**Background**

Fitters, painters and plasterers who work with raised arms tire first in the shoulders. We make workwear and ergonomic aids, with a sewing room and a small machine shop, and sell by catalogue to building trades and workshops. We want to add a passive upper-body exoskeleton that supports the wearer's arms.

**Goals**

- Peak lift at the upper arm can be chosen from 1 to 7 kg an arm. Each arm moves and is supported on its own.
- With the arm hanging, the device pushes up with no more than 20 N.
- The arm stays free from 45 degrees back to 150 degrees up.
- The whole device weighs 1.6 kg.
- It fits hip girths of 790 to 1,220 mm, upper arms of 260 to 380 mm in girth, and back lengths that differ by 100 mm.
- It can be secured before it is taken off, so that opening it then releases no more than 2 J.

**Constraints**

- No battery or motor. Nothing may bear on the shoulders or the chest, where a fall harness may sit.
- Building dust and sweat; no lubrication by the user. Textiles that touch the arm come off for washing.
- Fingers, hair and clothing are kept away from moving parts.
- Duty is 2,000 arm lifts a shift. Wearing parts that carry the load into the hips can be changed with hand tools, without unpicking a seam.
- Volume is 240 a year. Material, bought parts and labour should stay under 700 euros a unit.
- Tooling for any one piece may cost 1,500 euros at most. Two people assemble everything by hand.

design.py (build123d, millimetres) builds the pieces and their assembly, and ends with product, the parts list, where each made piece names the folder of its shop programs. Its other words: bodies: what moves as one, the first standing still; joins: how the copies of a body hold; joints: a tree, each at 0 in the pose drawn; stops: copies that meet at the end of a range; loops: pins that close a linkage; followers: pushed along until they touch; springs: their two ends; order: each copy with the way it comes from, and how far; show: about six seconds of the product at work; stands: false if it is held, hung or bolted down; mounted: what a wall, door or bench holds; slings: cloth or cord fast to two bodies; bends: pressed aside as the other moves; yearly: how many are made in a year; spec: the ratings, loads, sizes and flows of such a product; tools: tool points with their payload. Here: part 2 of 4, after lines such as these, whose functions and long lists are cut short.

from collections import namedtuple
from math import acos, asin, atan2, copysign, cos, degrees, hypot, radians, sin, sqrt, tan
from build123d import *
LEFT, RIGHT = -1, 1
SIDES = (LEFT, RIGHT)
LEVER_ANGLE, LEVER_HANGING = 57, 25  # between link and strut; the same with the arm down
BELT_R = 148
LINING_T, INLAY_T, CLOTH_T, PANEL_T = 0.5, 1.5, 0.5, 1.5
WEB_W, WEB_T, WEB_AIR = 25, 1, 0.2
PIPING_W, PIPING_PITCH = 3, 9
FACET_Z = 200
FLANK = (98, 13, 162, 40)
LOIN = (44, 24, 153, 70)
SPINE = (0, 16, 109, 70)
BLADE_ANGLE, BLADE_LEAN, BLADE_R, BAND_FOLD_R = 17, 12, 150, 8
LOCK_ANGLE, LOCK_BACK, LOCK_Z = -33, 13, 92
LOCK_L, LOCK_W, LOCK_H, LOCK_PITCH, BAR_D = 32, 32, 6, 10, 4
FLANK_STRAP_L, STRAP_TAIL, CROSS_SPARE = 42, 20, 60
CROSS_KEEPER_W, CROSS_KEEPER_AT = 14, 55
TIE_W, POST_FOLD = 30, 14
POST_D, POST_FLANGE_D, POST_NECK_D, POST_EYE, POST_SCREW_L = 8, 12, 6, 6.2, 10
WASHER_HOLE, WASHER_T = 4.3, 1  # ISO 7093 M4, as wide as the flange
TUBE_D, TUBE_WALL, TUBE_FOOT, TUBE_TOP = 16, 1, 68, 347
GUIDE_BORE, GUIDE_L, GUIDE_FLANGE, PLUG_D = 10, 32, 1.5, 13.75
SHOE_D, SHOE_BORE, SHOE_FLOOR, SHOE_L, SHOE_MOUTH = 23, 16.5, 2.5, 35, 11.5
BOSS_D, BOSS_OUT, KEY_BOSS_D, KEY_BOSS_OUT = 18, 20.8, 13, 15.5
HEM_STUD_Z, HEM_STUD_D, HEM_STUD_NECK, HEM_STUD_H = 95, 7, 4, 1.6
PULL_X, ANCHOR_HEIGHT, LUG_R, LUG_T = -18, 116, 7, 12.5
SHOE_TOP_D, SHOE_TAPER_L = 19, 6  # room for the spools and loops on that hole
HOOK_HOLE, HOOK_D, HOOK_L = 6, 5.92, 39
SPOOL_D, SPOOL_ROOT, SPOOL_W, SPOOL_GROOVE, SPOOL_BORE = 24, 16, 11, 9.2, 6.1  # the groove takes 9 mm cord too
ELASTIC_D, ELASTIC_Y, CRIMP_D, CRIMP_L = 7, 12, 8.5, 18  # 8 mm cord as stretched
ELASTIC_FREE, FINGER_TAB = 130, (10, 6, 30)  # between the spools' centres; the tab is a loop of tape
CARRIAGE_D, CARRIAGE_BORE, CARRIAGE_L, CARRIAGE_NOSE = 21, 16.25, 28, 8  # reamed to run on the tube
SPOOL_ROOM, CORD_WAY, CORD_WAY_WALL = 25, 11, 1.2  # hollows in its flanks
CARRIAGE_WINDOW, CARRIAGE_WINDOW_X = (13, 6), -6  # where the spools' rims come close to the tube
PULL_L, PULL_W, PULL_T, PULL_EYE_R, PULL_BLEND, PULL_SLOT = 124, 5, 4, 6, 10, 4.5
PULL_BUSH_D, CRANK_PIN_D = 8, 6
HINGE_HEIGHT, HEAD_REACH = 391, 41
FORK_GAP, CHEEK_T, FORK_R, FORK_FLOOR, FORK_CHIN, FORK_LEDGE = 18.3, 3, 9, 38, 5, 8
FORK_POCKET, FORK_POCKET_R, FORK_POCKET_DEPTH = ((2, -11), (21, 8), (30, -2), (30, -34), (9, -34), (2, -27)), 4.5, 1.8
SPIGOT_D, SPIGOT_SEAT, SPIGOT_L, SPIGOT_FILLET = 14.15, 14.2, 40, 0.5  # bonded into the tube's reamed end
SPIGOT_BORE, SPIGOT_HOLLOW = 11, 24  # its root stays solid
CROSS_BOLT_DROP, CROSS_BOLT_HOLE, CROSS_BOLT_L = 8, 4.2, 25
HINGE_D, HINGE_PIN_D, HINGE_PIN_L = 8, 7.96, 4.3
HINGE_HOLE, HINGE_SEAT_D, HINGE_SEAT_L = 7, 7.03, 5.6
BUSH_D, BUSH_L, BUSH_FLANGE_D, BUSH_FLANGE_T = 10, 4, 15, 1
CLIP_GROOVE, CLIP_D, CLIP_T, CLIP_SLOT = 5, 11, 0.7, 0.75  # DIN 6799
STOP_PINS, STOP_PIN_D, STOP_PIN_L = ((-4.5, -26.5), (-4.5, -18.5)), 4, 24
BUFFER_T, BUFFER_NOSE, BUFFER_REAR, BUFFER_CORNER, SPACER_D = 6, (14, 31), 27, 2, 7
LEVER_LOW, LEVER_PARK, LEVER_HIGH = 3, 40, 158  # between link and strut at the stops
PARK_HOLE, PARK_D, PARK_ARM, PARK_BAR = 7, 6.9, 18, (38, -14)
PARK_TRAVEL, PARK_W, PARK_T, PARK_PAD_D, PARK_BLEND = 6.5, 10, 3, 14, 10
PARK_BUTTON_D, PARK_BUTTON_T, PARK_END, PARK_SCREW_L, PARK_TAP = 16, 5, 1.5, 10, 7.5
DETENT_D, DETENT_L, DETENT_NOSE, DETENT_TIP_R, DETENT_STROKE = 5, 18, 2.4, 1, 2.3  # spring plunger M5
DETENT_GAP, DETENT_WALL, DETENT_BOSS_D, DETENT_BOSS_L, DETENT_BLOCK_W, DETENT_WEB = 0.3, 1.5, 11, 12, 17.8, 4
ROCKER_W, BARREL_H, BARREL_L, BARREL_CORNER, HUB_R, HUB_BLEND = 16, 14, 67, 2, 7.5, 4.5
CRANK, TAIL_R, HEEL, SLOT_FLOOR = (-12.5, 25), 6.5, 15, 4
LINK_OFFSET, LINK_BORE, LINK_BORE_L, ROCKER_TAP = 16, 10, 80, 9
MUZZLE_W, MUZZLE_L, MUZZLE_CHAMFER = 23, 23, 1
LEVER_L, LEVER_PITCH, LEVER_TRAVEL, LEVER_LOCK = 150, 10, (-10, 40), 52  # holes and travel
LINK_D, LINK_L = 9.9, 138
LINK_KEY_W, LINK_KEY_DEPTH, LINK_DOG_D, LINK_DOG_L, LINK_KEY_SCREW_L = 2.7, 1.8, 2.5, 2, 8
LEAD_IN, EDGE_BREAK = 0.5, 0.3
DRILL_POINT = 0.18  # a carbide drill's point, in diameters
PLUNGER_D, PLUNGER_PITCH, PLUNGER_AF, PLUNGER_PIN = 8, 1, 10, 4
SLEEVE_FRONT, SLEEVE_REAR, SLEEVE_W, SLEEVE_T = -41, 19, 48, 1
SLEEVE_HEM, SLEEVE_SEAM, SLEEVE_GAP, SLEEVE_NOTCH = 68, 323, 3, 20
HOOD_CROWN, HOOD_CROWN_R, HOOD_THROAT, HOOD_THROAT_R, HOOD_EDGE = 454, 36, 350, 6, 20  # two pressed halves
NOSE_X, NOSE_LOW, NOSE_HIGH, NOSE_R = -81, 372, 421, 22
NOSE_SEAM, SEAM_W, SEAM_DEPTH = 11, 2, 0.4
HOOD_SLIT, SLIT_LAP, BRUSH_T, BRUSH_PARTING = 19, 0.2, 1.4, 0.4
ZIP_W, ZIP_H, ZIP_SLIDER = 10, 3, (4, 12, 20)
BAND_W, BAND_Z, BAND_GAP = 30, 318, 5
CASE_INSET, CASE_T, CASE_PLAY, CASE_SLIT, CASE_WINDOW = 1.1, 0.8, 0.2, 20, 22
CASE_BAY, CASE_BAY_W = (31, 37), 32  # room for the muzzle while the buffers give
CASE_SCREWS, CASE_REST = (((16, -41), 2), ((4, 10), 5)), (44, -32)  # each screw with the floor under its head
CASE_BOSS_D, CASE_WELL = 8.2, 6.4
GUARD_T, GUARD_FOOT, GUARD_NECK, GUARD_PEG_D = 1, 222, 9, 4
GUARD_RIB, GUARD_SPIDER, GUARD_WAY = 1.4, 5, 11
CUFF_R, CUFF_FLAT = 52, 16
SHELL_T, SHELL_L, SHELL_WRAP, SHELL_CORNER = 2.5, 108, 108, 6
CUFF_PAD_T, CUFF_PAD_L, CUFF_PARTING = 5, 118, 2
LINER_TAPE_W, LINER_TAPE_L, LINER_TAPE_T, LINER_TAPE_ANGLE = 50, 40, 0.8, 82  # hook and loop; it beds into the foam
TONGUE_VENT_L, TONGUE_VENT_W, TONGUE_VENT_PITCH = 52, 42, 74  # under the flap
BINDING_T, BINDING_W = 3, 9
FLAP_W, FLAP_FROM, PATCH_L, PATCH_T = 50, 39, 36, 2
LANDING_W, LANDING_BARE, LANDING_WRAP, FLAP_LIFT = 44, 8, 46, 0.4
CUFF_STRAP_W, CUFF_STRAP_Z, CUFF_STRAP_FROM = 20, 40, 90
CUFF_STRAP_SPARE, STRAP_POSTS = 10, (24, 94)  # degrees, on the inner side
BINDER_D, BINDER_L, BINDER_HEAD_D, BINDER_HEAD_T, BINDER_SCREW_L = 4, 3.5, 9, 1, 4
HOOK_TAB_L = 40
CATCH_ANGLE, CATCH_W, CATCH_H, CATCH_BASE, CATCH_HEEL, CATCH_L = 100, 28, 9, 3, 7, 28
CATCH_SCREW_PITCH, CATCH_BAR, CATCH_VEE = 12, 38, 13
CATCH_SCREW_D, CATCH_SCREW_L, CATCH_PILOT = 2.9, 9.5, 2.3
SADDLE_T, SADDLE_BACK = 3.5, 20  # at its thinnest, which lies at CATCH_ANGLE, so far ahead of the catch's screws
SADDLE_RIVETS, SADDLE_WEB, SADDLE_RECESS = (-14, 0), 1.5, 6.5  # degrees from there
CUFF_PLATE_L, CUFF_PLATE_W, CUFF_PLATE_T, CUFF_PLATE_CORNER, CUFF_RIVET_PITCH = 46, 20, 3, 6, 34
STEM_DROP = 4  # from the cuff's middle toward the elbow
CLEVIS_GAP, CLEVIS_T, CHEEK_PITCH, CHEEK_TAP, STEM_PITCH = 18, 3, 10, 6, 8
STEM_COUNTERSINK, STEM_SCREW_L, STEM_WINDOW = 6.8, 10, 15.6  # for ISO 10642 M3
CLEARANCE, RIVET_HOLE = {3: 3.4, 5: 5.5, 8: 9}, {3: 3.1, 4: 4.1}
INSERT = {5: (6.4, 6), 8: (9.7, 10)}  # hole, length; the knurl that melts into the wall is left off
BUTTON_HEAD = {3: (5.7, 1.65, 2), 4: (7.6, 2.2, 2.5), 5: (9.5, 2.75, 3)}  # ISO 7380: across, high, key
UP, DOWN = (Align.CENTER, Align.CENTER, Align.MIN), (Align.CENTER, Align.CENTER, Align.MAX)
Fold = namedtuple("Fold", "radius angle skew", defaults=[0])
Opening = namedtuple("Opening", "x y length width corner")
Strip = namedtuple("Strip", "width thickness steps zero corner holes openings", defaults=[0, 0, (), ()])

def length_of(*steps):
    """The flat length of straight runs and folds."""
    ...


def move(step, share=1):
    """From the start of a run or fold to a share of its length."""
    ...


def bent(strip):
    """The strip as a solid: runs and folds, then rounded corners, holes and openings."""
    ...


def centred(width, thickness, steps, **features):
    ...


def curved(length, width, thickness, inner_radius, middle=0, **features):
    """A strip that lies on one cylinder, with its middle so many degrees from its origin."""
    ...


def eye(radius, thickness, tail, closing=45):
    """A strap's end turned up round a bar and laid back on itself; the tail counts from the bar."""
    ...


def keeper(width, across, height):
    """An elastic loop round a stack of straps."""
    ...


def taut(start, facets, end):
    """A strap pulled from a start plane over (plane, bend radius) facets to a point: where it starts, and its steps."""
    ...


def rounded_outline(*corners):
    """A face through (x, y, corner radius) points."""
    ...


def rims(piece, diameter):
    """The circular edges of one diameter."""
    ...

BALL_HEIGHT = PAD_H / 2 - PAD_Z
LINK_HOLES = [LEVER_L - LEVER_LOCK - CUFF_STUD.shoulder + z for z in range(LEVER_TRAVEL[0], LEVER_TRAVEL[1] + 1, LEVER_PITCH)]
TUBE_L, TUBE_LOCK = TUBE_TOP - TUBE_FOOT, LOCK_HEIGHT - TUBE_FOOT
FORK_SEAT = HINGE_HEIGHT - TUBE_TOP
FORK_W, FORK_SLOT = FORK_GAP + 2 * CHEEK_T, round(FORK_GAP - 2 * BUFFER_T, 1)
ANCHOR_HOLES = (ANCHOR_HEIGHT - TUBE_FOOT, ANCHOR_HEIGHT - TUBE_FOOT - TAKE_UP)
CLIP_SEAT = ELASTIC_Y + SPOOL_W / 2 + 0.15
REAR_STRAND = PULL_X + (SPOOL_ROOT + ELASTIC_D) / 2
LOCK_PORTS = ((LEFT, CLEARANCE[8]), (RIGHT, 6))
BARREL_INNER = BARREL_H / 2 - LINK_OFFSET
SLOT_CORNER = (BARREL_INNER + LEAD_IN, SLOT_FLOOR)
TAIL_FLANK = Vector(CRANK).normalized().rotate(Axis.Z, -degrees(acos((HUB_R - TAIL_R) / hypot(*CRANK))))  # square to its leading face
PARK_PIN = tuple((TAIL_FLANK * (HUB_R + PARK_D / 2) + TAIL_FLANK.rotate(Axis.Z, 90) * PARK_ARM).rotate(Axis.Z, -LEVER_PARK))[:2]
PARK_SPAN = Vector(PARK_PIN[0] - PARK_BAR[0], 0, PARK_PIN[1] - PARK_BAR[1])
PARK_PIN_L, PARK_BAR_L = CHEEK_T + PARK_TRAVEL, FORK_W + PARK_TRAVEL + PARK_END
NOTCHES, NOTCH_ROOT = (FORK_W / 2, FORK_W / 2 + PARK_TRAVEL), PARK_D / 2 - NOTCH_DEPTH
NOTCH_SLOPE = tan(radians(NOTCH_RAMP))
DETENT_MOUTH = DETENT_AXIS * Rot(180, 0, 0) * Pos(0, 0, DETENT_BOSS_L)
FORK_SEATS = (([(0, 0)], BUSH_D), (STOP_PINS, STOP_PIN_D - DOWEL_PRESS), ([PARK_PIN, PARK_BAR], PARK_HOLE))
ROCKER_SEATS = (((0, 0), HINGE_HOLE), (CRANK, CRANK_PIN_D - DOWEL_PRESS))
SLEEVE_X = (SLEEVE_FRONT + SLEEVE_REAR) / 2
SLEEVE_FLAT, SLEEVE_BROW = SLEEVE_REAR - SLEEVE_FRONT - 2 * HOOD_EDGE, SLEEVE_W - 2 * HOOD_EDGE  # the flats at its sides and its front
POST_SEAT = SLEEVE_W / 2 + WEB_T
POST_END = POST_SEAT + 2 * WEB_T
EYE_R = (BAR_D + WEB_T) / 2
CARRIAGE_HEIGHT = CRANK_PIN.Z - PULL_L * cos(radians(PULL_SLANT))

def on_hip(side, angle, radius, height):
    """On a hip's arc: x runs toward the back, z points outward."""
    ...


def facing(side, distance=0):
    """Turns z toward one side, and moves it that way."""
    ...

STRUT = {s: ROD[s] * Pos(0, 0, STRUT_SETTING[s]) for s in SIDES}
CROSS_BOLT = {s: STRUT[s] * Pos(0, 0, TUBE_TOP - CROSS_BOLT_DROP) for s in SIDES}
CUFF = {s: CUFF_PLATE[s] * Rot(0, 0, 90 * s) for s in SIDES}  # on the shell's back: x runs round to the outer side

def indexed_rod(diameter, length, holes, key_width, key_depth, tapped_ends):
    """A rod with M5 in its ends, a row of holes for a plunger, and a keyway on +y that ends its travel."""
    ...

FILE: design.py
def lock_ports():
    """The ways of the plunger (-y) and of the key screw (+y) through tube and guide."""
    with BuildPart(mode=Mode.PRIVATE) as ports:
        for side, diameter in LOCK_PORTS:
            with Locations(Pos(0, 0, TUBE_LOCK) * facing(side)):
                Cylinder(diameter / 2, TUBE_D, align=UP)
    return ports.part


def make_rod_guide():
    with BuildPart() as guide:
        Cylinder(PLUG_D / 2, GUIDE_L, align=UP)
        Cylinder(TUBE_D / 2, GUIDE_FLANGE, align=DOWN)
        Hole(GUIDE_BORE / 2)
        chamfer(guide.edges().group_by(Axis.Z)[-1], EDGE_BREAK)
        add(lock_ports(), mode=Mode.SUBTRACT)
    return guide.part


def make_strut_tube():
    with BuildPart() as tube:
        Cylinder(TUBE_D / 2, TUBE_L, align=UP)
        Hole(TUBE_D / 2 - TUBE_WALL)
        add(lock_ports(), mode=Mode.SUBTRACT)
        with Locations((0, 0, TUBE_L)):
            CounterSinkHole(SPIGOT_SEAT / 2, SPIGOT_D / 2 + SPIGOT_FILLET, SPIGOT_L + 1, 90)
        with Locations(Pos(0, 0, TUBE_L - CROSS_BOLT_DROP) * facing(LEFT)):
            Hole(CROSS_BOLT_HOLE / 2)
    return tube.part


def make_left_anchor_collar():
    """Cups the tube's end, and carries the plunger, the key screw, the elastics' lower hook and the stud that the sleeve's hem is buttoned on."""
    floor, (hook, spare) = -GUIDE_FLANGE - SHOE_FLOOR, ANCHOR_HOLES
    with BuildPart() as collar:
        with Locations((0, 0, floor)):
            Cylinder(SHOE_D / 2, SHOE_L - SHOE_TAPER_L, align=UP)
        with Locations((0, 0, floor + SHOE_L)):
            Cone(SHOE_D / 2, SHOE_TOP_D / 2, SHOE_TAPER_L, align=DOWN)
        fillet(collar.edges().sort_by(Axis.Z)[0], 2)
        lug = rounded_outline((0, TUBE_LOCK, 0), (0, hook + LUG_R, 0), (PULL_X - LUG_R, hook + LUG_R, LUG_R),
                              (PULL_X - LUG_R, spare - LUG_R, LUG_R), (-TUBE_D / 2, TUBE_LOCK, 0))
        extrude(Plane.XZ * lug, LUG_T / 2, both=True)
        for side, diameter, height in ((LEFT, BOSS_D, BOSS_OUT), (RIGHT, KEY_BOSS_D, KEY_BOSS_OUT)):
            with Locations(Pos(0, 0, TUBE_LOCK) * facing(side)):
                Cylinder(diameter / 2, height, align=UP)
        stud, neck, under = HEM_STUD_D / 2, HEM_STUD_NECK / 2, SLEEVE_W / 2 - SLEEVE_T - LEAD_IN
        stalk = Plane(Pos(0, 0, HEM_STUD_Z - TUBE_FOOT) * facing(LEFT))
        with BuildSketch(Plane(stalk.origin, stalk.x_dir, -stalk.y_dir)):
            add(rounded_outline((0, 0, 0), (stud, 0, 0), (stud, under, 0), (neck, under, 0), (neck, SLEEVE_W / 2, 0), (stud, SLEEVE_W / 2, 0),
                                (stud, SLEEVE_W / 2 + HEM_STUD_H, 1), (0, SLEEVE_W / 2 + HEM_STUD_H, 0)))
        revolve(axis=Axis(stalk.origin, stalk.z_dir))
        with Locations((0, 0, hook + LUG_R)):  # the lug's back bears on the tube
            CounterSinkHole(SHOE_BORE / 2, SHOE_BORE / 2 + LEAD_IN, hook + LUG_R + GUIDE_FLANGE, 90)
        with Locations((0, 0, floor + SHOE_L)):
            Cone(SHOE_BORE / 2, SHOE_BORE / 2 + LEAD_IN, LEAD_IN, align=DOWN, mode=Mode.SUBTRACT)
        Hole(SHOE_MOUTH / 2)
        for side, diameter in ((LEFT, INSERT[8][0]), (RIGHT, INSERT[5][0])):
            with Locations(Pos(0, 0, TUBE_LOCK) * facing(side)):
                Cylinder(diameter / 2, BOSS_OUT, align=UP, mode=Mode.SUBTRACT)
        with Locations(*[Pos(PULL_X, 0, z) * facing(LEFT, LUG_T / 2) for z in ANCHOR_HOLES]):
            CounterSinkHole(HOOK_HOLE / 2, HOOK_HOLE / 2 + EDGE_BREAK, LUG_T, 90)
    return collar.part


def make_right_anchor_collar():
    return mirror(make_left_anchor_collar(), Plane.XZ)


def make_carriage():
    """The link pulls on the hook pin's middle, the elastics on its ends. The sleeve bears on the tube above and below the pin, so the link's slant can't cock it."""
    strands = [Vector(REAR_STRAND, end * ELASTIC_Y) for end in SIDES]
    with BuildPart() as carriage:
        Cylinder(CARRIAGE_D / 2, CARRIAGE_L)
        with Locations(*[strand.normalized() * ((CARRIAGE_BORE + CORD_WAY) / 2 + CORD_WAY_WALL) for strand in strands]):
            Hole(CORD_WAY / 2)
        with Locations(Pos(PULL_X, 0, 0) * facing(LEFT)):
            Hole(SPOOL_ROOM / 2)
        upper = ((0, CARRIAGE_L / 2, 0), (-CARRIAGE_D / 2, CARRIAGE_L / 2, 0), (PULL_X - LUG_R, CARRIAGE_NOSE / 2, LUG_R))
        clevis = rounded_outline(*upper, *[(x, -z, radius) for x, z, radius in reversed(upper)])
        extrude(Plane.XZ * clevis, LUG_T / 2, both=True)
        with BuildSketch(Plane.XZ), Locations((CARRIAGE_WINDOW_X, 0)):
            SlotOverall(*CARRIAGE_WINDOW, rotation=90)
        extrude(amount=CARRIAGE_D / 2, both=True, mode=Mode.SUBTRACT)
        with Locations((PULL_X - LEAD_IN, 0, 0)):
            Box(2 * (LUG_R + LEAD_IN), PULL_SLOT, CARRIAGE_L, mode=Mode.SUBTRACT)
        Hole(CARRIAGE_BORE / 2)
        with Locations(*[Rot(turn, 0, 0) * Pos(0, 0, CARRIAGE_L / 2) for turn in (0, 180)]):
            Cone(CARRIAGE_BORE / 2, CARRIAGE_BORE / 2 + EDGE_BREAK, EDGE_BREAK, align=DOWN, mode=Mode.SUBTRACT)
        with Locations(Pos(PULL_X, 0, 0) * facing(LEFT, LUG_T / 2)):
            CounterSinkHole(HOOK_HOLE / 2, HOOK_HOLE / 2 + EDGE_BREAK, LUG_T, 90)
    return carriage.part


def clip_groove():
    """What a pin loses to a retaining ring, from z = 0 up."""
    with BuildPart(mode=Mode.PRIVATE) as groove:
        Cylinder(CLIP_D / 2, CLIP_SLOT, align=UP)
        Hole(CLIP_GROOVE / 2)
    return groove.part


def make_hook_pin():
    """A slip fit, kept by a retaining ring outside each spool."""
    groove = clip_groove()
    with BuildPart() as pin:
        Cylinder(HOOK_D / 2, HOOK_L)
        chamfer(rims(pin, HOOK_D), EDGE_BREAK)
        with Locations((0, 0, CLIP_SEAT), (0, 0, -CLIP_SEAT - CLIP_SLOT)):
            add(groove, mode=Mode.SUBTRACT)
    return pin.part


def make_spool():
    """Its root is twice the cord's diameter, and its flanges reach the cord's middle."""
    with BuildPart() as spool:
        Cylinder(SPOOL_D / 2, SPOOL_W)
        chamfer(rims(spool, SPOOL_D), EDGE_BREAK)
        with BuildSketch(Plane.XZ), Locations((SPOOL_ROOT / 2, 0)):
            SlotOverall(SPOOL_D, SPOOL_GROOVE, align=(Align.MIN, Align.CENTER))
        revolve(axis=Axis.Z, mode=Mode.SUBTRACT)
        Hole(SPOOL_BORE / 2)
    return spool.part


def make_elastic_loop():
    """A crimped loop of shock cord, stretched from the anchor's spool to the carriage's, with a finger tab at its lower end."""
    span, radius = CARRIAGE_HEIGHT - ANCHOR_HEIGHT, (SPOOL_ROOT + ELASTIC_D) / 2
    with BuildPart() as loop:
        for z, way in ((0, 1), (span, -1)):
            with BuildSketch(Plane.XY.offset(z)), Locations((radius, 0)):
                Circle(ELASTIC_D / 2)
            revolve(axis=Axis((0, 0, z), (0, way, 0)), revolution_arc=180)
        with GridLocations(2 * radius, 0, 2, 1):
            Cylinder(ELASTIC_D / 2, span, align=UP)
        with Locations((-radius, 0, span / 2)):
            Cylinder(CRIMP_D / 2, CRIMP_L)
        width, across, length = FINGER_TAB
        with BuildSketch(Plane.YZ), Locations((0, -radius - length / 2)):
            SlotOverall(length, across, rotation=90)
            SlotOverall(length - 2 * WEB_T, across - 2 * WEB_T, rotation=90, mode=Mode.SUBTRACT)
        extrude(amount=width / 2, both=True)
    return loop.part


def pull_link_blank():
    """The upper eye lies round the origin."""
    with BuildSketch(mode=Mode.PRIVATE) as blank:
        Rectangle(PULL_W, PULL_L, align=(Align.CENTER, Align.MAX))
        with Locations((0, 0), (0, -PULL_L)):
            Circle(PULL_EYE_R)
        fillet(blank.vertices().filter_by(lambda corner: abs(abs(corner.X) - PULL_W / 2) < 0.001), PULL_BLEND)
    return blank.sketch


def make_pull_link():
    with BuildPart() as link:
        extrude(pull_link_blank(), PULL_T)
        with Locations((0, 0), (0, -PULL_L)):
            Hole(PULL_BUSH_D / 2)
    return link.part


# ---- Head and lever

def fork_side():
    """A cheek of the head, from its seat on the tube over the park pin to the hinge and down round the stop pins."""
    rear, (stop_x, stop_z) = HEAD_REACH + FORK_R, STOP_PINS[0]
    return rounded_outline((rear, -FORK_SEAT, 0), (rear, PARK_BAR[1], 2 * FORK_R), (PARK_PIN[0] + 1, PARK_PIN[1] + FORK_R, PARK_HOLE),
                           (-FORK_R, FORK_CHIN, FORK_R), (stop_x - FORK_CHIN, stop_z - 3, FORK_CHIN),
                           (FORK_CHIN, 3 - FORK_FLOOR, FORK_R), (FORK_LEDGE, -FORK_SEAT, 0))


def fork_pocket():
    return rounded_outline(*[(x, z, FORK_POCKET_R) for x, z in FORK_POCKET])


def make_head_fork():
    """The gap's floor is slotted for the pull link; the ledges beside the slot carry the buffers. The cheeks' pockets are blind, to keep fingers out."""
    with BuildPart() as fork:
        extrude(Plane.XZ * fork_side(), FORK_W / 2, both=True)
        with Locations((0, 0, -FORK_FLOOR)):
            Box(4 * HEAD_REACH, FORK_GAP, 2 * FORK_FLOOR, align=UP, mode=Mode.SUBTRACT)
        Box(2 * (HEAD_REACH - FORK_R), FORK_SLOT, 2 * FORK_SEAT, mode=Mode.SUBTRACT)
        with Locations((HEAD_REACH, 0, -FORK_SEAT)):
            Cylinder(SPIGOT_D / 2, SPIGOT_L, align=DOWN)
        fillet(rims(fork, SPIGOT_D).sort_by(Axis.Z)[-1], SPIGOT_FILLET)
        chamfer(fork.edges().sort_by(Axis.Z)[0], LEAD_IN)
        with Locations((HEAD_REACH, 0, -FORK_SEAT - SPIGOT_L)):
            Cylinder(SPIGOT_BORE / 2, SPIGOT_HOLLOW, align=UP, mode=Mode.SUBTRACT)
        for places, diameter in (*FORK_SEATS, ([place for place, _ in CASE_SCREWS], 3), ([(HEAD_REACH, -FORK_SEAT - CROSS_BOLT_DROP)], CROSS_BOLT_HOLE)):
            with Locations(Plane.XZ), Locations(*places):
                Hole(diameter / 2)
        for _, diameter in FORK_SEATS:
            mouths = rims(fork, diameter).group_by(Axis.Y)
            chamfer(mouths[0] + mouths[-1], EDGE_BREAK)
        for side in SIDES:
            extrude(Plane.XZ.offset(side * FORK_W / 2) * fork_pocket(), FORK_POCKET_DEPTH, both=True, mode=Mode.SUBTRACT)
    return fork.part


def make_hinge_pin():
    """One of two trunnions, pressed home to its shoulder: between them the pull link swings through the hinge's axis."""
    with BuildPart() as pin:
        Cylinder(HINGE_PIN_D / 2, HINGE_PIN_L, align=UP)
        Cylinder(HINGE_SEAT_D / 2, HINGE_SEAT_L, align=DOWN)
        ends = pin.edges().sort_by(Axis.Z)
        chamfer([ends[0], ends[-1]], EDGE_BREAK)
        Hole(3 / 2)  # M3, for a puller
    return pin.part


def buffer_side():
    """The raised rocker's tail lands on its top and squeezes it onto the ledge; the lowered barrel rests on its nose."""
    flank, crank, down = TAIL_FLANK.rotate(Axis.Z, -LEVER_HIGH), Vector(CRANK).rotate(Axis.Z, -LEVER_HIGH), Vector(0, -1)
    peak = flank * HUB_R + flank.rotate(Axis.Z, 90) * HUB_R
    hollow = crank + (flank + down) * (TAIL_R / (1 + flank.dot(down)))
    top, bottom = (Vector(BARREL_INNER, -z).rotate(Axis.Z, -LEVER_LOW) for z in BUFFER_NOSE)
    with BuildSketch(mode=Mode.PRIVATE) as side:
        add(rounded_outline((FORK_LEDGE, -FORK_FLOOR, BUFFER_CORNER), (BUFFER_REAR, -FORK_FLOOR, LEAD_IN), (BUFFER_REAR, hollow.Y, BUFFER_CORNER),
                            (hollow.X, hollow.Y, TAIL_R), *[(p.X, p.Y, BUFFER_CORNER) for p in (peak, top, bottom)]))
        with Locations(*STOP_PINS):
            Circle(STOP_PIN_D / 2, mode=Mode.SUBTRACT)
    return side.sketch


def make_stop_buffer():
    """Polyurethane of 90 Shore A, one on each side of the pull link. It is 13 deep under the tail and gives 7, or 25 degrees."""
    with BuildPart() as buffer:
        extrude(buffer_side(), BUFFER_T)
    return buffer.part


def park_slide_plan():
    with BuildSketch(mode=Mode.PRIVATE) as plan:
        SlotCenterPoint((PARK_SPAN.length / 2, 0), (0, 0), PARK_W)
        Circle(PARK_PAD_D / 2)
        fillet(plan.vertices().filter_by_position(Axis.X, 0, PARK_PAD_D / 2, (False, False)), PARK_BLEND)
    return plan.sketch


def make_park_slide():
    """The long bar runs through both cheeks; its two notches meet in a ridge, so that the detent throws it to one end or the other.

    The short pin stands in the outer cheek; a raised rocker covers it, so that it can't go in.
    """
    with BuildPart() as slide:
        extrude(park_slide_plan(), -PARK_T)
        for x, length in ((PARK_SPAN.length, PARK_PIN_L), (0, PARK_BAR_L)):
            with Locations((x, 0, 0)):
                Cylinder(PARK_D / 2, length, align=UP)
            chamfer(slide.edges().sort_by(Axis.Z)[-1], EDGE_BREAK)
        with BuildSketch(Plane.XZ), Locations(*[(-NOTCH_ROOT, z) for z in NOTCHES]):
            Polygon((0, 0), (-PARK_D * NOTCH_SLOPE, PARK_D), (-PARK_D * NOTCH_SLOPE, -PARK_D), align=None)
        extrude(amount=PARK_D, both=True, mode=Mode.SUBTRACT)
        with Locations((0, 0, PARK_BAR_L)):
            Hole(3 / 2, PARK_TAP)
    return slide.part


def make_park_button():
    """On the bar's inner end. Parked, it fills its hole in the hood, flush, so that a bump can't press it; freed, it lies sunk on the cheek."""
    with BuildPart() as button:
        Cylinder(PARK_BUTTON_D / 2, PARK_BUTTON_T, align=UP)
        fillet(button.edges().sort_by(Axis.Z)[-1], 1)
        Hole(PARK_D / 2 + CASE_PLAY / 2, PARK_END)
        with Locations((0, 0, PARK_BUTTON_T)):
            CounterSinkHole(CLEARANCE[3] / 2, STEM_COUNTERSINK / 2, counter_sink_angle=90)
    return button.part


def make_detent_block():
    """Sits on the park slide's bar between the cheeks and holds the plunger against it; its web stands on the fork's floor."""
    hub, foot = PARK_HOLE / 2 + DETENT_WALL, CASE_PLAY / 2 - FORK_FLOOR - PARK_BAR[1]
    heel = PARK_SPAN.normalized() * -DETENT_L
    with BuildPart() as block:
        Cylinder(hub, DETENT_BLOCK_W, rotation=(90, 0, 0))
        with BuildSketch(Plane.XZ):
            Polygon((1 - hub, 0), (1 - hub, foot), (heel.X, foot), (heel.X, heel.Z), (0, 0), align=None)
        extrude(amount=DETENT_WEB / 2, both=True)
        with Locations(DETENT_MOUTH):
            Cylinder(DETENT_BOSS_D / 2, DETENT_BOSS_L - DETENT_WALL, align=DOWN)
            CounterBoreHole(CLEARANCE[DETENT_D] / 2, INSERT[DETENT_D][0] / 2, INSERT[DETENT_D][1] + 1, DETENT_BOSS_L)
            Box(DETENT_BOSS_D, DETENT_BOSS_D, DETENT_L, align=UP, mode=Mode.SUBTRACT)
        with Locations(*[facing(side, DETENT_BLOCK_W / 2) for side in SIDES]):
            CounterSinkHole(PARK_HOLE / 2, PARK_HOLE / 2 + EDGE_BREAK, counter_sink_angle=90)
    return block.part


def rocker_side():
    """The link's barrel points down, the crank up."""
    outer, crank = BARREL_INNER - BARREL_H, Vector(CRANK)
    heel = Vector(outer, HEEL)
    back = (heel - crank).normalized().rotate(Axis.Z, -degrees(acos(TAIL_R / (heel - crank).length)))
    with BuildSketch(mode=Mode.PRIVATE) as side:
        Polygon((outer, -BARREL_L), (BARREL_INNER, -BARREL_L), (BARREL_INNER, -HUB_R), (0, -HUB_R), TAIL_FLANK * HUB_R,
                crank + TAIL_FLANK * TAIL_R, crank + back * TAIL_R, heel, align=None)
        Circle(HUB_R)
        with Locations(crank):
            Circle(TAIL_R)
        fillet(side.vertices().group_by(Axis.Y)[0], BARREL_CORNER)
        fillet(side.vertices().sort_by_distance((BARREL_INNER, -HUB_R))[0], HUB_BLEND)
    return side.sketch


def muzzle_side():
    """The barrel's wide end, which holds the threads of plunger and key screw."""
    with BuildSketch(mode=Mode.PRIVATE) as side:
        add(rocker_side())
        split(bisect_by=Plane.XZ.offset(BARREL_L - MUZZLE_L))
    return side.sketch


def make_left_rocker():
    with BuildPart() as rocker:
        extrude(Plane.XZ * muzzle_side(), MUZZLE_W / 2, both=True)
        chamfer([edge for face in rocker.faces().filter_by(Axis.Y) for edge in face.edges()], MUZZLE_CHAMFER)
        extrude(Plane.XZ * rocker_side(), ROCKER_W / 2, both=True)
        for place, diameter in ROCKER_SEATS:
            with Locations(Plane.XZ), Locations(place):
                Hole(diameter / 2)
            chamfer(rims(rocker, diameter), EDGE_BREAK)
        with BuildSketch(Plane.XZ):  # the pull link's slot parts hub and tail, and leaves the barrel whole
            Rectangle(2 * BARREL_L, 2 * BARREL_L)
            with Locations(SLOT_CORNER):
                Rectangle(BARREL_L, 2 * BARREL_L, align=(Align.MAX, Align.MAX), mode=Mode.SUBTRACT)
        extrude(amount=PULL_SLOT / 2, both=True, mode=Mode.SUBTRACT)
        with Locations(Pos(-LINK_OFFSET, 0, -BARREL_L) * Rot(180, 0, 0)):
            CounterSinkHole(LINK_BORE / 2, LINK_BORE / 2 + LEAD_IN, LINK_BORE_L, 90)
        with Locations((-LINK_OFFSET, 0, LINK_BORE_L - BARREL_L)):
            Cone(LINK_BORE / 2, 0, DRILL_POINT * LINK_BORE, align=UP, mode=Mode.SUBTRACT)
        for side, diameter in ((LEFT, PLUNGER_D), (RIGHT, 4)):  # M8 x 1 for the plunger, M4 for the key screw
            with Locations(Pos(-LINK_OFFSET, 0, -LEVER_LOCK) * facing(side, MUZZLE_W / 2)):
                Cylinder(diameter / 2, ROCKER_TAP, align=DOWN, mode=Mode.SUBTRACT)
    return rocker.part


def make_right_rocker():
    return mirror(make_left_rocker(), Plane.XZ)


def make_arm_link():
    """At every setting the barrel's mouth lies clear of the index holes."""
    return indexed_rod(LINK_D, LINK_L, LINK_HOLES, LINK_KEY_W, LINK_KEY_DEPTH, tapped_ends=1)


# ---- Sleeve

def sleeve_layer(width, thickness, outer_radius, short, lap=(), **features):
    """Wraps the strut from its front to so many degrees short of the flat at its back."""
    radius = outer_radius - thickness / 2
    half = [Fold(radius, -90), SLEEVE_FLAT, Fold(radius, short - 90), *lap]
    return centred(width, thickness, [*half[::-1], SLEEVE_BROW, *half], **features)


def on_sleeve(side, height, depth):
    """At the sleeve's front: x runs round toward the wearer's left, y up."""
    return STRUT[side] * Plane((SLEEVE_FRONT + depth, 0, height), (0, -1, 0), (-1, 0, 0)).location


SLEEVE_L = SLEEVE_SEAM - SLEEVE_HEM
SLEEVE_SIDE = (SLEEVE_BROW + SLEEVE_FLAT) / 2 + radians(90) * (HOOD_EDGE - SLEEVE_T / 2) - SLEEVE_X  # from its front to beside the tube
SLEEVE = sleeve_layer(SLEEVE_L, SLEEVE_T, HOOD_EDGE, 0, [(SLEEVE_BROW - SLEEVE_GAP) / 2],
                      holes=[(s * SLEEVE_SIDE, HEM_STUD_Z - SLEEVE_HEM - SLEEVE_L / 2, HEM_STUD_NECK + LEAD_IN) for s in SIDES],
                      openings=[Opening(s * SLEEVE_SIDE, -SLEEVE_L / 2, SLEEVE_NOTCH, 2 * SLEEVE_NOTCH, 6) for s in SIDES])
SLEEVE_BAND = sleeve_layer(BAND_W, WEB_T, HOOD_EDGE + WEB_T, BAND_GAP)
SLEEVE_PIPING = Strip(PIPING_W, WEB_T, [BAND_Z - BAND_W / 2 - SLEEVE_HEM])
ON_CHEEK = Plane((-HEAD_REACH, -FORK_W / 2, HINGE_HEIGHT - SLEEVE_SEAM), (1, 0, 0), (0, -1, 0))  # the head's left cheek, seen from the hood
POST_PLACE, PEG_Z = (HEAD_REACH, -FORK_SEAT - CROSS_BOLT_DROP), GUARD_NECK / 2
HOOD_HOLES = ((PARK_BAR, PARK_BUTTON_D + 2), (POST_PLACE, POST_D + LEAD_IN))


def make_sleeve():
    return bent(SLEEVE)


def make_sleeve_band():
    return bent(SLEEVE_BAND)


def make_sleeve_piping():
    return bent(SLEEVE_PIPING)


def hood_side(inset):
    """The hood's outline; an inset one runs on past the opening."""
    top = atan2(HOOD_CROWN - NOSE_HIGH, SLEEVE_REAR - NOSE_X)
    under = atan2(NOSE_LOW - HOOD_THROAT, SLEEVE_FRONT - NOSE_X)
    past = 1 if inset > 0 else 0
    return rounded_outline(
        (SLEEVE_REAR - inset, -past, 0),
        (SLEEVE_REAR - inset, HOOD_CROWN - SLEEVE_SEAM - inset / cos(top) - inset * tan(top), HOOD_CROWN_R - inset),
        (NOSE_X + inset, NOSE_HIGH - SLEEVE_SEAM - inset / cos(top) + inset * tan(top), NOSE_R - inset),
        (NOSE_X + inset, NOSE_LOW - SLEEVE_SEAM + inset / cos(under) - inset * tan(under), NOSE_R - inset),
        (SLEEVE_FRONT + inset, HOOD_THROAT - SLEEVE_SEAM + inset / cos(under) - inset * tan(under), HOOD_THROAT_R + inset),
        (SLEEVE_FRONT + inset, -past, 0))


def hood_form(inset):
    """The left half of the hood as a solid, or with an inset the room in it."""
    with BuildPart(mode=Mode.PRIVATE) as form:
        extrude(Plane.XZ * hood_side(inset), SLEEVE_W / 2 - inset)
        cheek = form.faces().sort_by(Axis.Y)[0].edges()
        fillet(cheek.sort_by(Axis.Z)[1:], HOOD_EDGE - inset)
    return form.part


def make_left_hood_half():
    """The hood belongs to the strut alone: the rocker swings in the slit between its halves."""
    with BuildPart() as half:
        add(hood_form(0))
        with Locations((NOSE_X + NOSE_SEAM, 0, 0)):  # the stitching round the nose
            Box(SEAM_W, 2 * SLEEVE_W, 2 * HOOD_CROWN, mode=Mode.SUBTRACT)
        add(hood_form(SEAM_DEPTH))
        add(hood_form(SLEEVE_T), mode=Mode.SUBTRACT)
        split(bisect_by=Plane.XZ.offset(HOOD_SLIT / 2))
        split(bisect_by=Plane.XY)
    return half.part


def make_right_hood_half():
    return mirror(make_left_hood_half(), Plane.XZ)


def make_right_inner_hood_half():
    """The half toward the spine: the park button shows in it, and the strap post's flange holds it to the strut."""
    blank = make_left_hood_half()
    with BuildPart() as half:
        add(blank)
        for place, diameter in HOOD_HOLES:
            with Locations(ON_CHEEK), Locations(place):
                Hole(diameter / 2)
    return half.part


def make_left_inner_hood_half():
    return mirror(make_right_inner_hood_half(), Plane.XZ)

def make_left_head_cover():
    """The hood's former, screwed to the fork: it keeps cloth and wearer off the rocker and the park slide."""
    with BuildPart() as cover:
        add(hood_form(0))
        add(hood_form(CASE_INSET + CASE_T), mode=Mode.SUBTRACT)
        with Locations(ON_CHEEK), Locations(*[place for place, _ in CASE_SCREWS], CASE_REST):
            Cylinder(CASE_BOSS_D / 2, SLEEVE_W / 2, align=UP)
        add(hood_form(CASE_INSET), mode=Mode.INTERSECT)
        with Locations(ON_CHEEK):
            for place, floor in (*CASE_SCREWS, (CASE_REST, CASE_T)):
                with Locations((*place, SLEEVE_W / 2)):
                    CounterBoreHole(CLEARANCE[3] / 2, CASE_WELL / 2, SLEEVE_W / 2 - floor)
            for place, diameter in ((PARK_BAR, CASE_WINDOW), (POST_PLACE, POST_D + 2 * CASE_PLAY)):
                with Locations(place):
                    Hole(diameter / 2)
            with Locations((*CASE_BAY, -FORK_W / 2)):
                Box(HOOD_CROWN, HOOD_CROWN, CASE_BAY_W, align=(Align.MAX, Align.MIN, Align.CENTER), mode=Mode.SUBTRACT)
        with Locations(Plane.XZ), Locations((SLEEVE_X, PEG_Z)):
            Hole(GUARD_PEG_D / 2 + CASE_PLAY)
        with Locations((SLEEVE_REAR - HOOD_CROWN_R, 0, 0)):
            Box(HOOD_CROWN, CASE_SLIT, HOOD_CROWN, align=(Align.MAX, Align.CENTER, Align.CENTER), mode=Mode.SUBTRACT)
    return cover.part


def make_right_head_cover():
    return mirror(make_left_head_cover(), Plane.XZ)


def sleeve_section(inset, height):
    with BuildSketch(mode=Mode.PRIVATE) as section:
        RectangleRounded(SLEEVE_REAR - SLEEVE_FRONT - 2 * inset, SLEEVE_W - 2 * inset, HOOD_EDGE - inset)
    return Pos(SLEEVE_X, 0, height) * section.sketch


def make_carriage_guard():
    """A tube round the carriage's whole stroke. Its spider rides on the strut, and its neck hangs in the head covers by two pegs."""
    foot, neck = GUARD_FOOT - SLEEVE_SEAM, CASE_INSET + CASE_T + CASE_PLAY
    with BuildPart() as guard:
        extrude(sleeve_section(CASE_INSET, foot), -foot)
        extrude(sleeve_section(neck, 0), GUARD_NECK)
        with Locations((SLEEVE_X, 0, PEG_Z)):
            Cylinder(GUARD_PEG_D / 2, SLEEVE_W - 2 * CASE_INSET, rotation=(90, 0, 0))
        extrude(sleeve_section(neck + GUARD_T, foot), GUARD_NECK - foot, mode=Mode.SUBTRACT)
        extrude(sleeve_section(CASE_INSET + GUARD_T, foot + GUARD_RIB), -foot - 2 * GUARD_RIB, mode=Mode.SUBTRACT)
        with BuildSketch(Plane.XY.offset(foot)):
            Circle(SHOE_BORE / 2 + GUARD_RIB)
            with Locations((GUARD_RIB, 0)), PolarLocations(0, 2, angular_range=180):
                Rectangle(2 * SLEEVE_W, GUARD_RIB)
            add(sleeve_section(neck, 0), mode=Mode.INTERSECT)
            Circle(SHOE_BORE / 2, mode=Mode.SUBTRACT)
            with Locations((REAR_STRAND, 0)), GridLocations(0, 2 * ELASTIC_Y, 1, 2):
                Circle(GUARD_WAY / 2, mode=Mode.SUBTRACT)
        extrude(amount=GUARD_SPIDER)
    return guard.part


def slit_cover(outer, inner, keep):
    """A band between two insets of the hood's outline, behind the crown or ahead of it."""
    with BuildSketch(mode=Mode.PRIVATE) as band:
        add(hood_side(outer))
        add(hood_side(inner), mode=Mode.SUBTRACT)
        split(bisect_by=Plane.XZ, keep=Keep.BOTTOM)
        split(bisect_by=Plane.YZ.offset(SLEEVE_REAR - HOOD_CROWN_R), keep=keep)
    return Plane.XZ * band.sketch


def make_hood_brush():
    """Two facing rows of pile shut the hood's slit to fingers and hair; they are drawn as they part round the barrel."""
    with BuildPart() as brush:
        extrude(slit_cover(CLOTH_T, CLOTH_T + BRUSH_T, Keep.BOTTOM), HOOD_SLIT / 2 + SLIT_LAP, both=True)
        with Locations((SLEEVE_FRONT - BRUSH_T, 0, 0)):
            Box(SLEEVE_W, BRUSH_PARTING, HOOD_CROWN, align=(Align.MAX, Align.CENTER, Align.MIN), mode=Mode.SUBTRACT)
        with Locations(Pos(-HEAD_REACH, 0, HINGE_HEIGHT - SLEEVE_SEAM) * Rot(0, LEVER_ANGLE, 0) * Pos(-LINK_OFFSET, 0, 0)):
            Box(BARREL_H, ROCKER_W, BARREL_L, align=DOWN, mode=Mode.SUBTRACT)
    return brush.part


def make_zip():
    """Runs up the sleeve's back to the crown; closed, its slider rests at the hem."""
    with BuildPart() as zipper:
        extrude(slit_cover(CLOTH_T, SLEEVE_T, Keep.TOP), HOOD_SLIT / 2 + SLIT_LAP, both=True)
        extrude(slit_cover(-ZIP_H, CLOTH_T, Keep.TOP), ZIP_W / 2, both=True)
        with Locations((SLEEVE_REAR, 0, 0)):
            Box(ZIP_H, ZIP_W, SLEEVE_L, align=(Align.MIN, Align.CENTER, Align.MAX))
        with BuildSketch(Plane.YZ.offset(SLEEVE_REAR)), Locations((0, ZIP_SLIDER[2] / 2 - SLEEVE_L)):
            RectangleRounded(ZIP_SLIDER[1], ZIP_SLIDER[2], 3)
        extrude(amount=ZIP_SLIDER[0])
    return zipper.part


# ---- Back straps

def facet(side, row, layer):
    """A facet of the back, so many straps below the outermost, with the radius of the bend that leads onto it."""
    angle, lean, distance, radius = row
    normal = Vector(1, 0, 0).rotate(Axis.Y, -lean).rotate(Axis.Z, side * angle)
    return Plane((0, 0, BALL_HEIGHT + FACET_Z), z_dir=normal).offset(distance - layer * WEB_T), radius


def on_post(side, layer):
    """On a strut's strap post, so many straps from its flange: x points forward, z into the sleeve."""
    return Plane(CROSS_BOLT[side] * Plane((0, -side * (POST_SEAT + (layer + 0.5) * WEB_T), 0), (-1, 0, 0), (0, side, 0)).location)


def left_blade(layer):
    """The facet from the spine to the left strut; on the right the post's own flange lies that way."""
    normal = facet(LEFT, (BLADE_ANGLE, BLADE_LEAN, 0, 0), 0)[0].z_dir
    return Plane(on_post(LEFT, 0).from_local_coords((-POST_FOLD, 0, 0)), z_dir=normal).offset(-layer * WEB_T)


def cross_strap(side):
    """From the ladder lock on one flank, across the back, to the other strut's post."""
    start = Plane(on_hip(side, LOCK_ANGLE, BELT_R + WEB_T / 2, LOCK_Z) * Pos(LOCK_BACK, 0, 0))
    post = on_post(-side, 1)
    if side == LEFT:
        upper = [facet(side, SPINE, 1), (post, BLADE_R - WEB_T)]
    else:
        upper = [facet(side, SPINE, 2.2), (left_blade(1), BLADE_R), (post, BAND_FOLD_R - WEB_T)]
    place, steps = taut(start, [facet(side, FLANK, 0), facet(side, LOIN, 0), *upper], post.origin)
    run, flank = steps[:2]
    turned = [*eye(EYE_R, WEB_T, run), Fold(flank.radius + WEB_T + WEB_AIR, -flank.angle, -flank.skew), CROSS_SPARE][::-1]
    return place, Strip(WEB_W, WEB_T, [*turned, *steps[:-1], steps[-1] + POST_FLANGE_D], length_of(*turned), holes=[(length_of(*steps), 0, POST_EYE)])


def back_tie():
    """Elastic webbing from post to post."""
    left, right = (on_post(s, 0) for s in SIDES)
    place, steps = taut(left, [(left_blade(0), BAND_FOLD_R), (facet(LEFT, SPINE, 0)[0], BLADE_R), (right, BLADE_R)], right.origin)
    return place, Strip(TIE_W, WEB_T, [POST_FLANGE_D + steps[0], *steps[1:-1], steps[-1] + POST_FLANGE_D], POST_FLANGE_D,
                        holes=[(x, 0, POST_EYE) for x in (0, length_of(*steps))])


LOCK = {s: cross_strap(s)[0] for s in SIDES}
CROSS_STRAP = {s: cross_strap(s)[1] for s in SIDES}
TIE_PLACE, BACK_TIE = back_tie()
FLANK_STRAP = Strip(WEB_W, WEB_T, [FLANK_STRAP_L, *eye(EYE_R, WEB_T, STRAP_TAIL)], FLANK_STRAP_L)
CROSS_KEEPER = keeper(CROSS_KEEPER_W, WEB_W, 2 * WEB_T + WEB_AIR)


def make_left_cross_strap():
    return bent(CROSS_STRAP[LEFT])


def make_right_cross_strap():
    return bent(CROSS_STRAP[RIGHT])


def make_back_tie():
    return bent(BACK_TIE)


def make_flank_strap():
    return bent(FLANK_STRAP)


def make_cross_keeper():
    return bent(CROSS_KEEPER)


def make_strap_post():
    """The cross bolt draws its saddle onto the tube. Back tie and cross strap swivel on its neck, under a washer."""
    with BuildPart() as post:
        Cylinder(POST_D / 2, POST_SEAT, align=UP)
        Cylinder(POST_NECK_D / 2, POST_END, align=UP)
        with Locations((0, 0, POST_SEAT)):
            Cylinder(POST_FLANGE_D / 2, WEB_T, align=DOWN)
        Cylinder(TUBE_D / 2, TUBE_D, rotation=(90, 0, 0), mode=Mode.SUBTRACT)
        Hole(4 / 2, POST_END)
    return post.part


def make_ladder_lock():
    """The cross strap turns round the middle bar and is pinched under the lip; the flank strap is sewn round the other."""
    with BuildPart() as lock:
        with BuildSketch(Plane.XZ), Locations((2, 0)):
            SlotOverall(LOCK_L, LOCK_H)
        extrude(amount=LOCK_W / 2, both=True)
        Box(2 * LOCK_L, WEB_W + 1, LOCK_H, mode=Mode.SUBTRACT)
        with BuildSketch(Plane.XZ):
            with Locations((0, 0), (-LOCK_PITCH, 0)):
                Circle(BAR_D / 2)
            with Locations((LOCK_PITCH + 2, 0.5)):
                SlotOverall(8, 3)
        extrude(amount=WEB_W / 2 + 1, both=True)
    return lock.part


# ---- Cuff

def cuff_layer(width, thickness, depth, wrap, **features):
    """Wraps the arm both ways from the flat at its back; its outside lies at a depth below the shell's."""
    arc = Fold(CUFF_R - depth - thickness / 2, -wrap)
    return centred(width, thickness, [arc, CUFF_FLAT, arc], **features)


def liner_layer(width, thickness, depth):
    """Goes all round the arm and parts at the shell's outer edge, so that its front swings open with the tongue."""
    radius = CUFF_R - depth - thickness / 2
    front = [Fold(radius, SHELL_WRAP + CUFF_PARTING - 180), CUFF_FLAT, Fold(radius, -180)]
    return Strip(width, thickness, [*front, CUFF_FLAT, Fold(radius, -SHELL_WRAP)], length_of(*front) + CUFF_FLAT / 2)


def on_cuff(angle, height=0):
    """Round the cuff's outer side from its back, at a height over the shell."""
    return Pos(CUFF_FLAT / 2, 0, 0) * move(Fold(CUFF_R, -angle)) * Pos(0, 0, height)


def on_flap(height):
    """At the flap's end, which its landing lifts off the shell."""
    return Pos(CUFF_FLAT / 2, 0, 2 * FLAP_LIFT) * move(Fold(CUFF_R + FLAP_LIFT, -FLAP_FROM)) * Pos(0, 0, height)


def cuff_strap():
    """From the shell's back round the inner side and the front, straight to the hook's bar, and back onto itself.

    On both its posts it fits arms of 235 to 355 in girth; let out, with its end hole on the front post, 295 to 420.
    """
    radius, bar = CUFF_R + WEB_T / 2, (CATCH_BAR - SADDLE_BACK, CUFF_R + SADDLE_T + CATCH_H / 2)
    reach, bearing = hypot(*bar), degrees(atan2(*bar))
    leaves = CATCH_ANGLE + bearing + degrees(acos((radius + EYE_R) / reach))
    run, over = sqrt(reach**2 - (radius + EYE_R) ** 2), radius + WEB_T + WEB_AIR
    tail = [Fold(over, 180 - leaves), CUFF_FLAT, Fold(over, CUFF_STRAP_SPARE)]
    return Strip(CUFF_STRAP_W, WEB_T, [Fold(radius, -180), CUFF_FLAT, Fold(radius, leaves - 180), run, *eye(EYE_R, WEB_T, run), *tail],
                 holes=[(radius * radians(angle), 0, RIVET_HOLE[BINDER_D]) for angle in STRAP_POSTS])


def shell_holes(side, angles, shank):
    """Holes under both straps, on the shell's outer (+1) or inner (-1) side."""
    return [(side * (CUFF_FLAT / 2 + radians(angle) * (CUFF_R - SHELL_T / 2)), end * CUFF_STRAP_Z, RIVET_HOLE[shank]) for angle in angles for end in SIDES]


CUFF_SHELL = cuff_layer(SHELL_L, SHELL_T, 0, SHELL_WRAP, corner=SHELL_CORNER,
                        openings=[Opening(0, 0, STEM_WINDOW, CUFF_FLAT, 3)],  # the way to the stem's screws
                        holes=[*[(0, s * CUFF_RIVET_PITCH / 2, RIVET_HOLE[4]) for s in SIDES], *shell_holes(-1, STRAP_POSTS, BINDER_D),
                               *shell_holes(1, [CATCH_ANGLE + angle for angle in SADDLE_RIVETS], 3)])
CUFF_TONGUE = cuff_layer(SHELL_L, SHELL_T, 0, 180 - SHELL_WRAP - CUFF_PARTING, corner=SHELL_CORNER,
                         openings=[Opening(s * TONGUE_VENT_PITCH / 2, 0, TONGUE_VENT_L, TONGUE_VENT_W, 4) for s in SIDES])
CUFF_PAD = liner_layer(CUFF_PAD_L, CUFF_PAD_T, SHELL_T)
CUFF_LINING = liner_layer(CUFF_PAD_L, CLOTH_T, SHELL_T + CUFF_PAD_T)
CUFF_BINDING = liner_layer(BINDING_W, BINDING_T, SHELL_T - BINDING_T)
CUFF_FLAP = Strip(FLAP_W, WEB_T, [Fold(CUFF_R + FLAP_LIFT + WEB_T / 2, FLAP_FROM - 180), CUFF_FLAT, Fold(CUFF_R + WEB_T / 2, CUFF_STRAP_FROM - 180)])
FLAP_PATCH = curved(PATCH_L, FLAP_W, PATCH_T, CUFF_R + FLAP_LIFT + WEB_T, corner=3)._replace(zero=0)
FLAP_LANDING = Strip(LANDING_W, CLOTH_T, [Fold(CUFF_R + CLOTH_T / 2, -LANDING_WRAP)], LANDING_BARE)
CUFF_STRAP = cuff_strap()
HOOK_TAB = curved(HOOK_TAB_L, CUFF_STRAP_W, PATCH_T, CUFF_R + WEB_T)._replace(zero=HOOK_TAB_L)
CUFF_STRAP_START = Rot(0, 0, 180) * on_cuff(0, WEB_T / 2)
STRAP_LINES = [CUFF[s] * Pos(0, end * CUFF_STRAP_Z, 0) for end in SIDES for s in SIDES]
SADDLES = [line * on_cuff(CATCH_ANGLE) for line in STRAP_LINES]
CATCHES = [saddle * Pos(-SADDLE_BACK, 0, SADDLE_T) for saddle in SADDLES]


def in_cuff(side, toward_elbow, depth):
    return CUFF[side] * Pos(0, -side * toward_elbow, -depth)


def cuff_plate_blank():
    with BuildSketch(mode=Mode.PRIVATE) as blank:
        RectangleRounded(CUFF_PLATE_L, CUFF_PLATE_W, CUFF_PLATE_CORNER)
        with GridLocations(CUFF_RIVET_PITCH, 0, 2, 1):
            Circle(RIVET_HOLE[4] / 2, mode=Mode.SUBTRACT)
    return blank.sketch


def make_cuff_plate():
    with BuildPart() as plate:
        extrude(cuff_plate_blank(), CUFF_PLATE_T)
        with Locations(Pos(STEM_DROP, 0, 0) * Rot(180, 0, 0)), GridLocations(0, STEM_PITCH, 1, 2):
            CounterSinkHole(CLEARANCE[3] / 2, STEM_COUNTERSINK / 2, counter_sink_angle=90)
    return plate.part


def make_cuff_shell():
    return bent(CUFF_SHELL)


def make_cuff_tongue():
    return bent(CUFF_TONGUE)


def make_cuff_pad():
    return bent(CUFF_PAD)


def make_cuff_lining():
    return bent(CUFF_LINING)


def liner_tape(depth):
    """Hook tape inside each edge of the shell grips loop tape on the pad: the liner, with tongue and flap, peels out for washing."""
    return bent(curved(LINER_TAPE_L, LINER_TAPE_W, LINER_TAPE_T, CUFF_R - depth - LINER_TAPE_T))


def make_cuff_binding():
    return bent(CUFF_BINDING)


def make_cuff_flap():
    return bent(CUFF_FLAP)


def make_flap_patch():
    return bent(FLAP_PATCH)


def make_flap_landing():
    """Loop tape on the shell, which the flap's end grips."""
    return bent(FLAP_LANDING)


def make_cuff_strap():
    return bent(CUFF_STRAP)


def make_hook_tab():
    """Hook tape on the strap's end; it grips the strap's loop face wherever it is laid."""
    return bent(HOOK_TAB)


def catch_vee(play):
    """The hook's wedge with the round head that the catch's magnet draws down into its seat."""
    with BuildSketch(mode=Mode.PRIVATE) as vee:
        Polygon((CATCH_VEE - 2 * play, 0), (CATCH_L + 1, -CATCH_W / 2 + 3 - play), (CATCH_L + 1, CATCH_W / 2 - 3 + play), align=None)
        with Locations((CATCH_VEE, 0)):
            Circle(4 + play)
    return Plane.XY.offset(CATCH_BASE) * vee.sketch


def catch_plan():
    return rounded_outline(*[(x, s * y, r) for s in SIDES for x, y, r in (
        (-CATCH_HEEL, CATCH_W / 2, 2), (CATCH_HEEL, CATCH_W / 2, 3), (CATCH_VEE, CATCH_W / 2 - 4, 5), (CATCH_L, CATCH_W / 2, 2))[::-s]])


def make_catch_saddle():
    """Beds the flat catch on the round shell over its whole length, and tips it toward the strap's pull."""
    with BuildPart() as saddle:
        extrude(Pos(-SADDLE_BACK, 0, SADDLE_T) * catch_plan(), -SADDLE_BACK)
        with Locations((0, 0, -CUFF_R)):
            Cylinder(CUFF_R, 2 * CATCH_W, rotation=(90, 0, 0), mode=Mode.SUBTRACT)
            with Locations(*[Rot(0, angle, 0) * Pos(0, 0, CUFF_R + SADDLE_WEB) for angle in SADDLE_RIVETS]):
                Cylinder(SADDLE_RECESS / 2, CATCH_H, align=UP, mode=Mode.SUBTRACT)
                Hole(RIVET_HOLE[3] / 2)
        with Locations((-SADDLE_BACK, 0, SADDLE_T)), GridLocations(0, CATCH_SCREW_PITCH, 1, 2):
            Hole(CATCH_PILOT / 2)
    return saddle.part


def make_cuff_catch():
    with BuildPart() as catch:
        extrude(catch_plan(), CATCH_H)
        fillet(catch.edges().group_by(Axis.Z)[-1], 1)
        with BuildSketch(Plane.XZ):
            Polygon((-CATCH_HEEL, CATCH_BASE), (4, CATCH_BASE), (CATCH_HEEL, CATCH_H), (-CATCH_HEEL, CATCH_H), align=None)
        extrude(amount=CATCH_W / 2 - 3, both=True, mode=Mode.SUBTRACT)
        extrude(catch_vee(0.1), CATCH_H, mode=Mode.SUBTRACT)
        with GridLocations(0, CATCH_SCREW_PITCH, 1, 2):
            Hole(RIVET_HOLE[3] / 2)
    return catch.part


def make_cuff_hook():
    with BuildPart() as hook:
        frame = rounded_outline((CATCH_L + 0.2, 0, 0), (CATCH_BAR + 4.5, 0, 4), (CATCH_BAR + 4.5, CATCH_H, 4), (CATCH_L + 0.2, CATCH_H, 0))
        extrude(Plane.XZ * frame, CATCH_W / 2, both=True)
        with Locations((CATCH_BAR, 0, CATCH_H / 2)):
            Box(11, CUFF_STRAP_W + 1, CATCH_H, mode=Mode.SUBTRACT)
            Cylinder(BAR_D / 2, CUFF_STRAP_W + 2, rotation=(90, 0, 0))
        extrude(catch_vee(0), CATCH_H - CATCH_BASE)
    return hook.part


# ---- Standard parts

def plunger_body(size):
    with BuildPart() as body:
        Cylinder(PLUNGER_D / 2, size.thread, align=DOWN)
        chamfer(body.edges().group_by(Axis.Z)[0], 0.6 * PLUNGER_PITCH)
        with BuildSketch():
            RegularPolygon(PLUNGER_AF / 2, 6, major_radius=False)
        extrude(amount=size.hexagon)
        Hole(PLUNGER_PIN / 2 + 0.03)
    return body.part


def plunger_knob(size):
    """The sprung pin with its knob, drawn with the pin out."""
    low, r, h = size.hexagon + 0.3, size.knob_d / 2, size.knob_h
    with BuildPart() as knob:
        with Locations((0, 0, low)):
            Cylinder(PLUNGER_PIN / 2, size.thread + size.travel + low, align=DOWN)
        chamfer(knob.edges().group_by(Axis.Z)[0], EDGE_BREAK)
        with BuildSketch(Plane.XZ):
            with BuildLine():
                neck = Spline((0.62 * r, low), (0.94 * r, low + 0.55 * h), tangents=((-0.1, 1), (1, 0.9)))
                rim = ThreePointArc(neck @ 1, (r, low + 0.65 * h), (0.93 * r, low + 0.76 * h))
                crown = Spline(rim @ 1, (0, low + h), tangents=((-0.6, 0.5), (-1, 0)))
                Polyline(crown @ 1, (0, low), neck @ 0)
            make_face()
        revolve(axis=Axis.Z)
    return knob.part


def make_detent_plunger():
    lip = 0.15 * DETENT_D
    with BuildPart() as body:
        Cylinder(DETENT_D / 2, DETENT_L, align=DOWN)
        chamfer(rims(body, DETENT_D), LEAD_IN)
        Hole(DETENT_NOSE / 2 + 0.05, lip)
        with Locations((0, 0, -lip)):
            Cylinder(DETENT_NOSE / 2 + 0.4, 0.7 * DETENT_L, align=DOWN, mode=Mode.SUBTRACT)  # room for the spring
        with Locations((0, 0, -DETENT_L)):
            Box(DETENT_D, 0.8, 1.8, mode=Mode.SUBTRACT)
    return body.part


def make_detent_pin():
    """The plunger's sprung pin, right out."""
    length = DETENT_STROKE + 0.15 * DETENT_D
    with BuildPart() as pin:
        with Locations((0, 0, DETENT_STROKE - length)):
            Cylinder(DETENT_NOSE / 2, length, align=UP)
            Cylinder(DETENT_NOSE / 2 + 0.35, 1.02, align=DOWN)
        fillet(pin.edges().sort_by(Axis.Z)[-1], DETENT_TIP_R)
    return pin.part


def make_post_washer():
    with BuildPart() as washer:
        Cylinder(POST_FLANGE_D / 2, WASHER_T, align=UP)
        fillet(washer.edges().sort_by(Axis.Z)[-1], 0.2 * WASHER_T)
        Hole(WASHER_HOLE / 2)
    return washer.part


def make_hinge_bush():
    with BuildPart() as bush:
        Cylinder(BUSH_D / 2, BUSH_L - BUSH_FLANGE_T, align=DOWN)
        chamfer(bush.edges().sort_by(Axis.Z)[0], LEAD_IN)
        Cylinder(BUSH_FLANGE_D / 2, BUSH_FLANGE_T, align=UP)
        Hole(HINGE_D / 2)
    return bush.part


def ring(outside, bore, length):
    with BuildPart() as piece:
        Cylinder(outside / 2, length)
        Hole(bore / 2)
    return piece.part


def make_retaining_ring():
    with BuildPart() as clip:
        with BuildSketch():
            Circle(CLIP_D / 2)
            Circle(CLIP_GROOVE / 2, mode=Mode.SUBTRACT)
            Rectangle(CLIP_D, 0.88 * CLIP_GROOVE, align=(Align.MIN, Align.CENTER), mode=Mode.SUBTRACT)
        extrude(amount=CLIP_T)
    return clip.part


def hexagon(across, z):
    with BuildSketch(Plane.XY.offset(z), mode=Mode.PRIVATE) as sketch:
        RegularPolygon(across / 2, 6, major_radius=False)
    return sketch.sketch


def button_screw(d, length):
    head, high, key = BUTTON_HEAD[d]
    with BuildPart() as screw:
        with BuildSketch(Plane.XZ):
            with BuildLine():
                Polyline((0.65 * key, high), (0, high), (0, -length), (0.38 * d, -length), (d / 2, 0.12 * d - length),
                         (d / 2, 0), (head / 2, 0), (head / 2, 0.15 * high))
                RadiusArc((head / 2, 0.15 * high), (0.65 * key, high), -0.55 * head)
            make_face()
        revolve(axis=Axis.Z)
        extrude(hexagon(key, high), -0.7 * high, mode=Mode.SUBTRACT)
    return screw.part


def countersunk_screw(d, length, key):
    with BuildPart() as screw:
        Cone(d / 2, 1.12 * d, 0.62 * d, align=DOWN)
        Cylinder(d / 2, length, align=DOWN)
        extrude(hexagon(key, 0), -d / 2, mode=Mode.SUBTRACT)
    return screw.part


def tapping_screw(d, length):
    """Pan head with a cross recess."""
    with BuildPart() as screw:
        with BuildSketch(Plane.XZ):
            add(rounded_outline((0, -length, 0), (0.1 * d, -length, 0), (d / 2, 0.8 * d - length, 0), (d / 2, 0, 0),
                                (0.95 * d, 0, 0), (0.95 * d, 0.83 * d, 0.4 * d), (0, 0.83 * d, 0)))
        revolve(axis=Axis.Z)
        with Locations((0, 0, 0.83 * d)), PolarLocations(0, 2, angular_range=180):
            Box(d, 0.2 * d, d, mode=Mode.SUBTRACT)
    return screw.part


def dog_screw(d, length, dog_d, dog_length):
    """ISO 4028; the dog's tip lies at the origin."""
    with BuildPart() as screw:
        Cylinder(dog_d / 2, dog_length, align=UP)
        with Locations((0, 0, dog_length)):
            Cylinder(d / 2, length - dog_length, align=UP)
        extrude(hexagon(d / 2, length), -d / 2, mode=Mode.SUBTRACT)
    return screw.part


def threaded_insert(d):
    across, length = INSERT[d]
    with BuildPart() as insert:
        Cylinder(across / 2, length, align=DOWN)
        Hole(d / 2)
    return insert.part
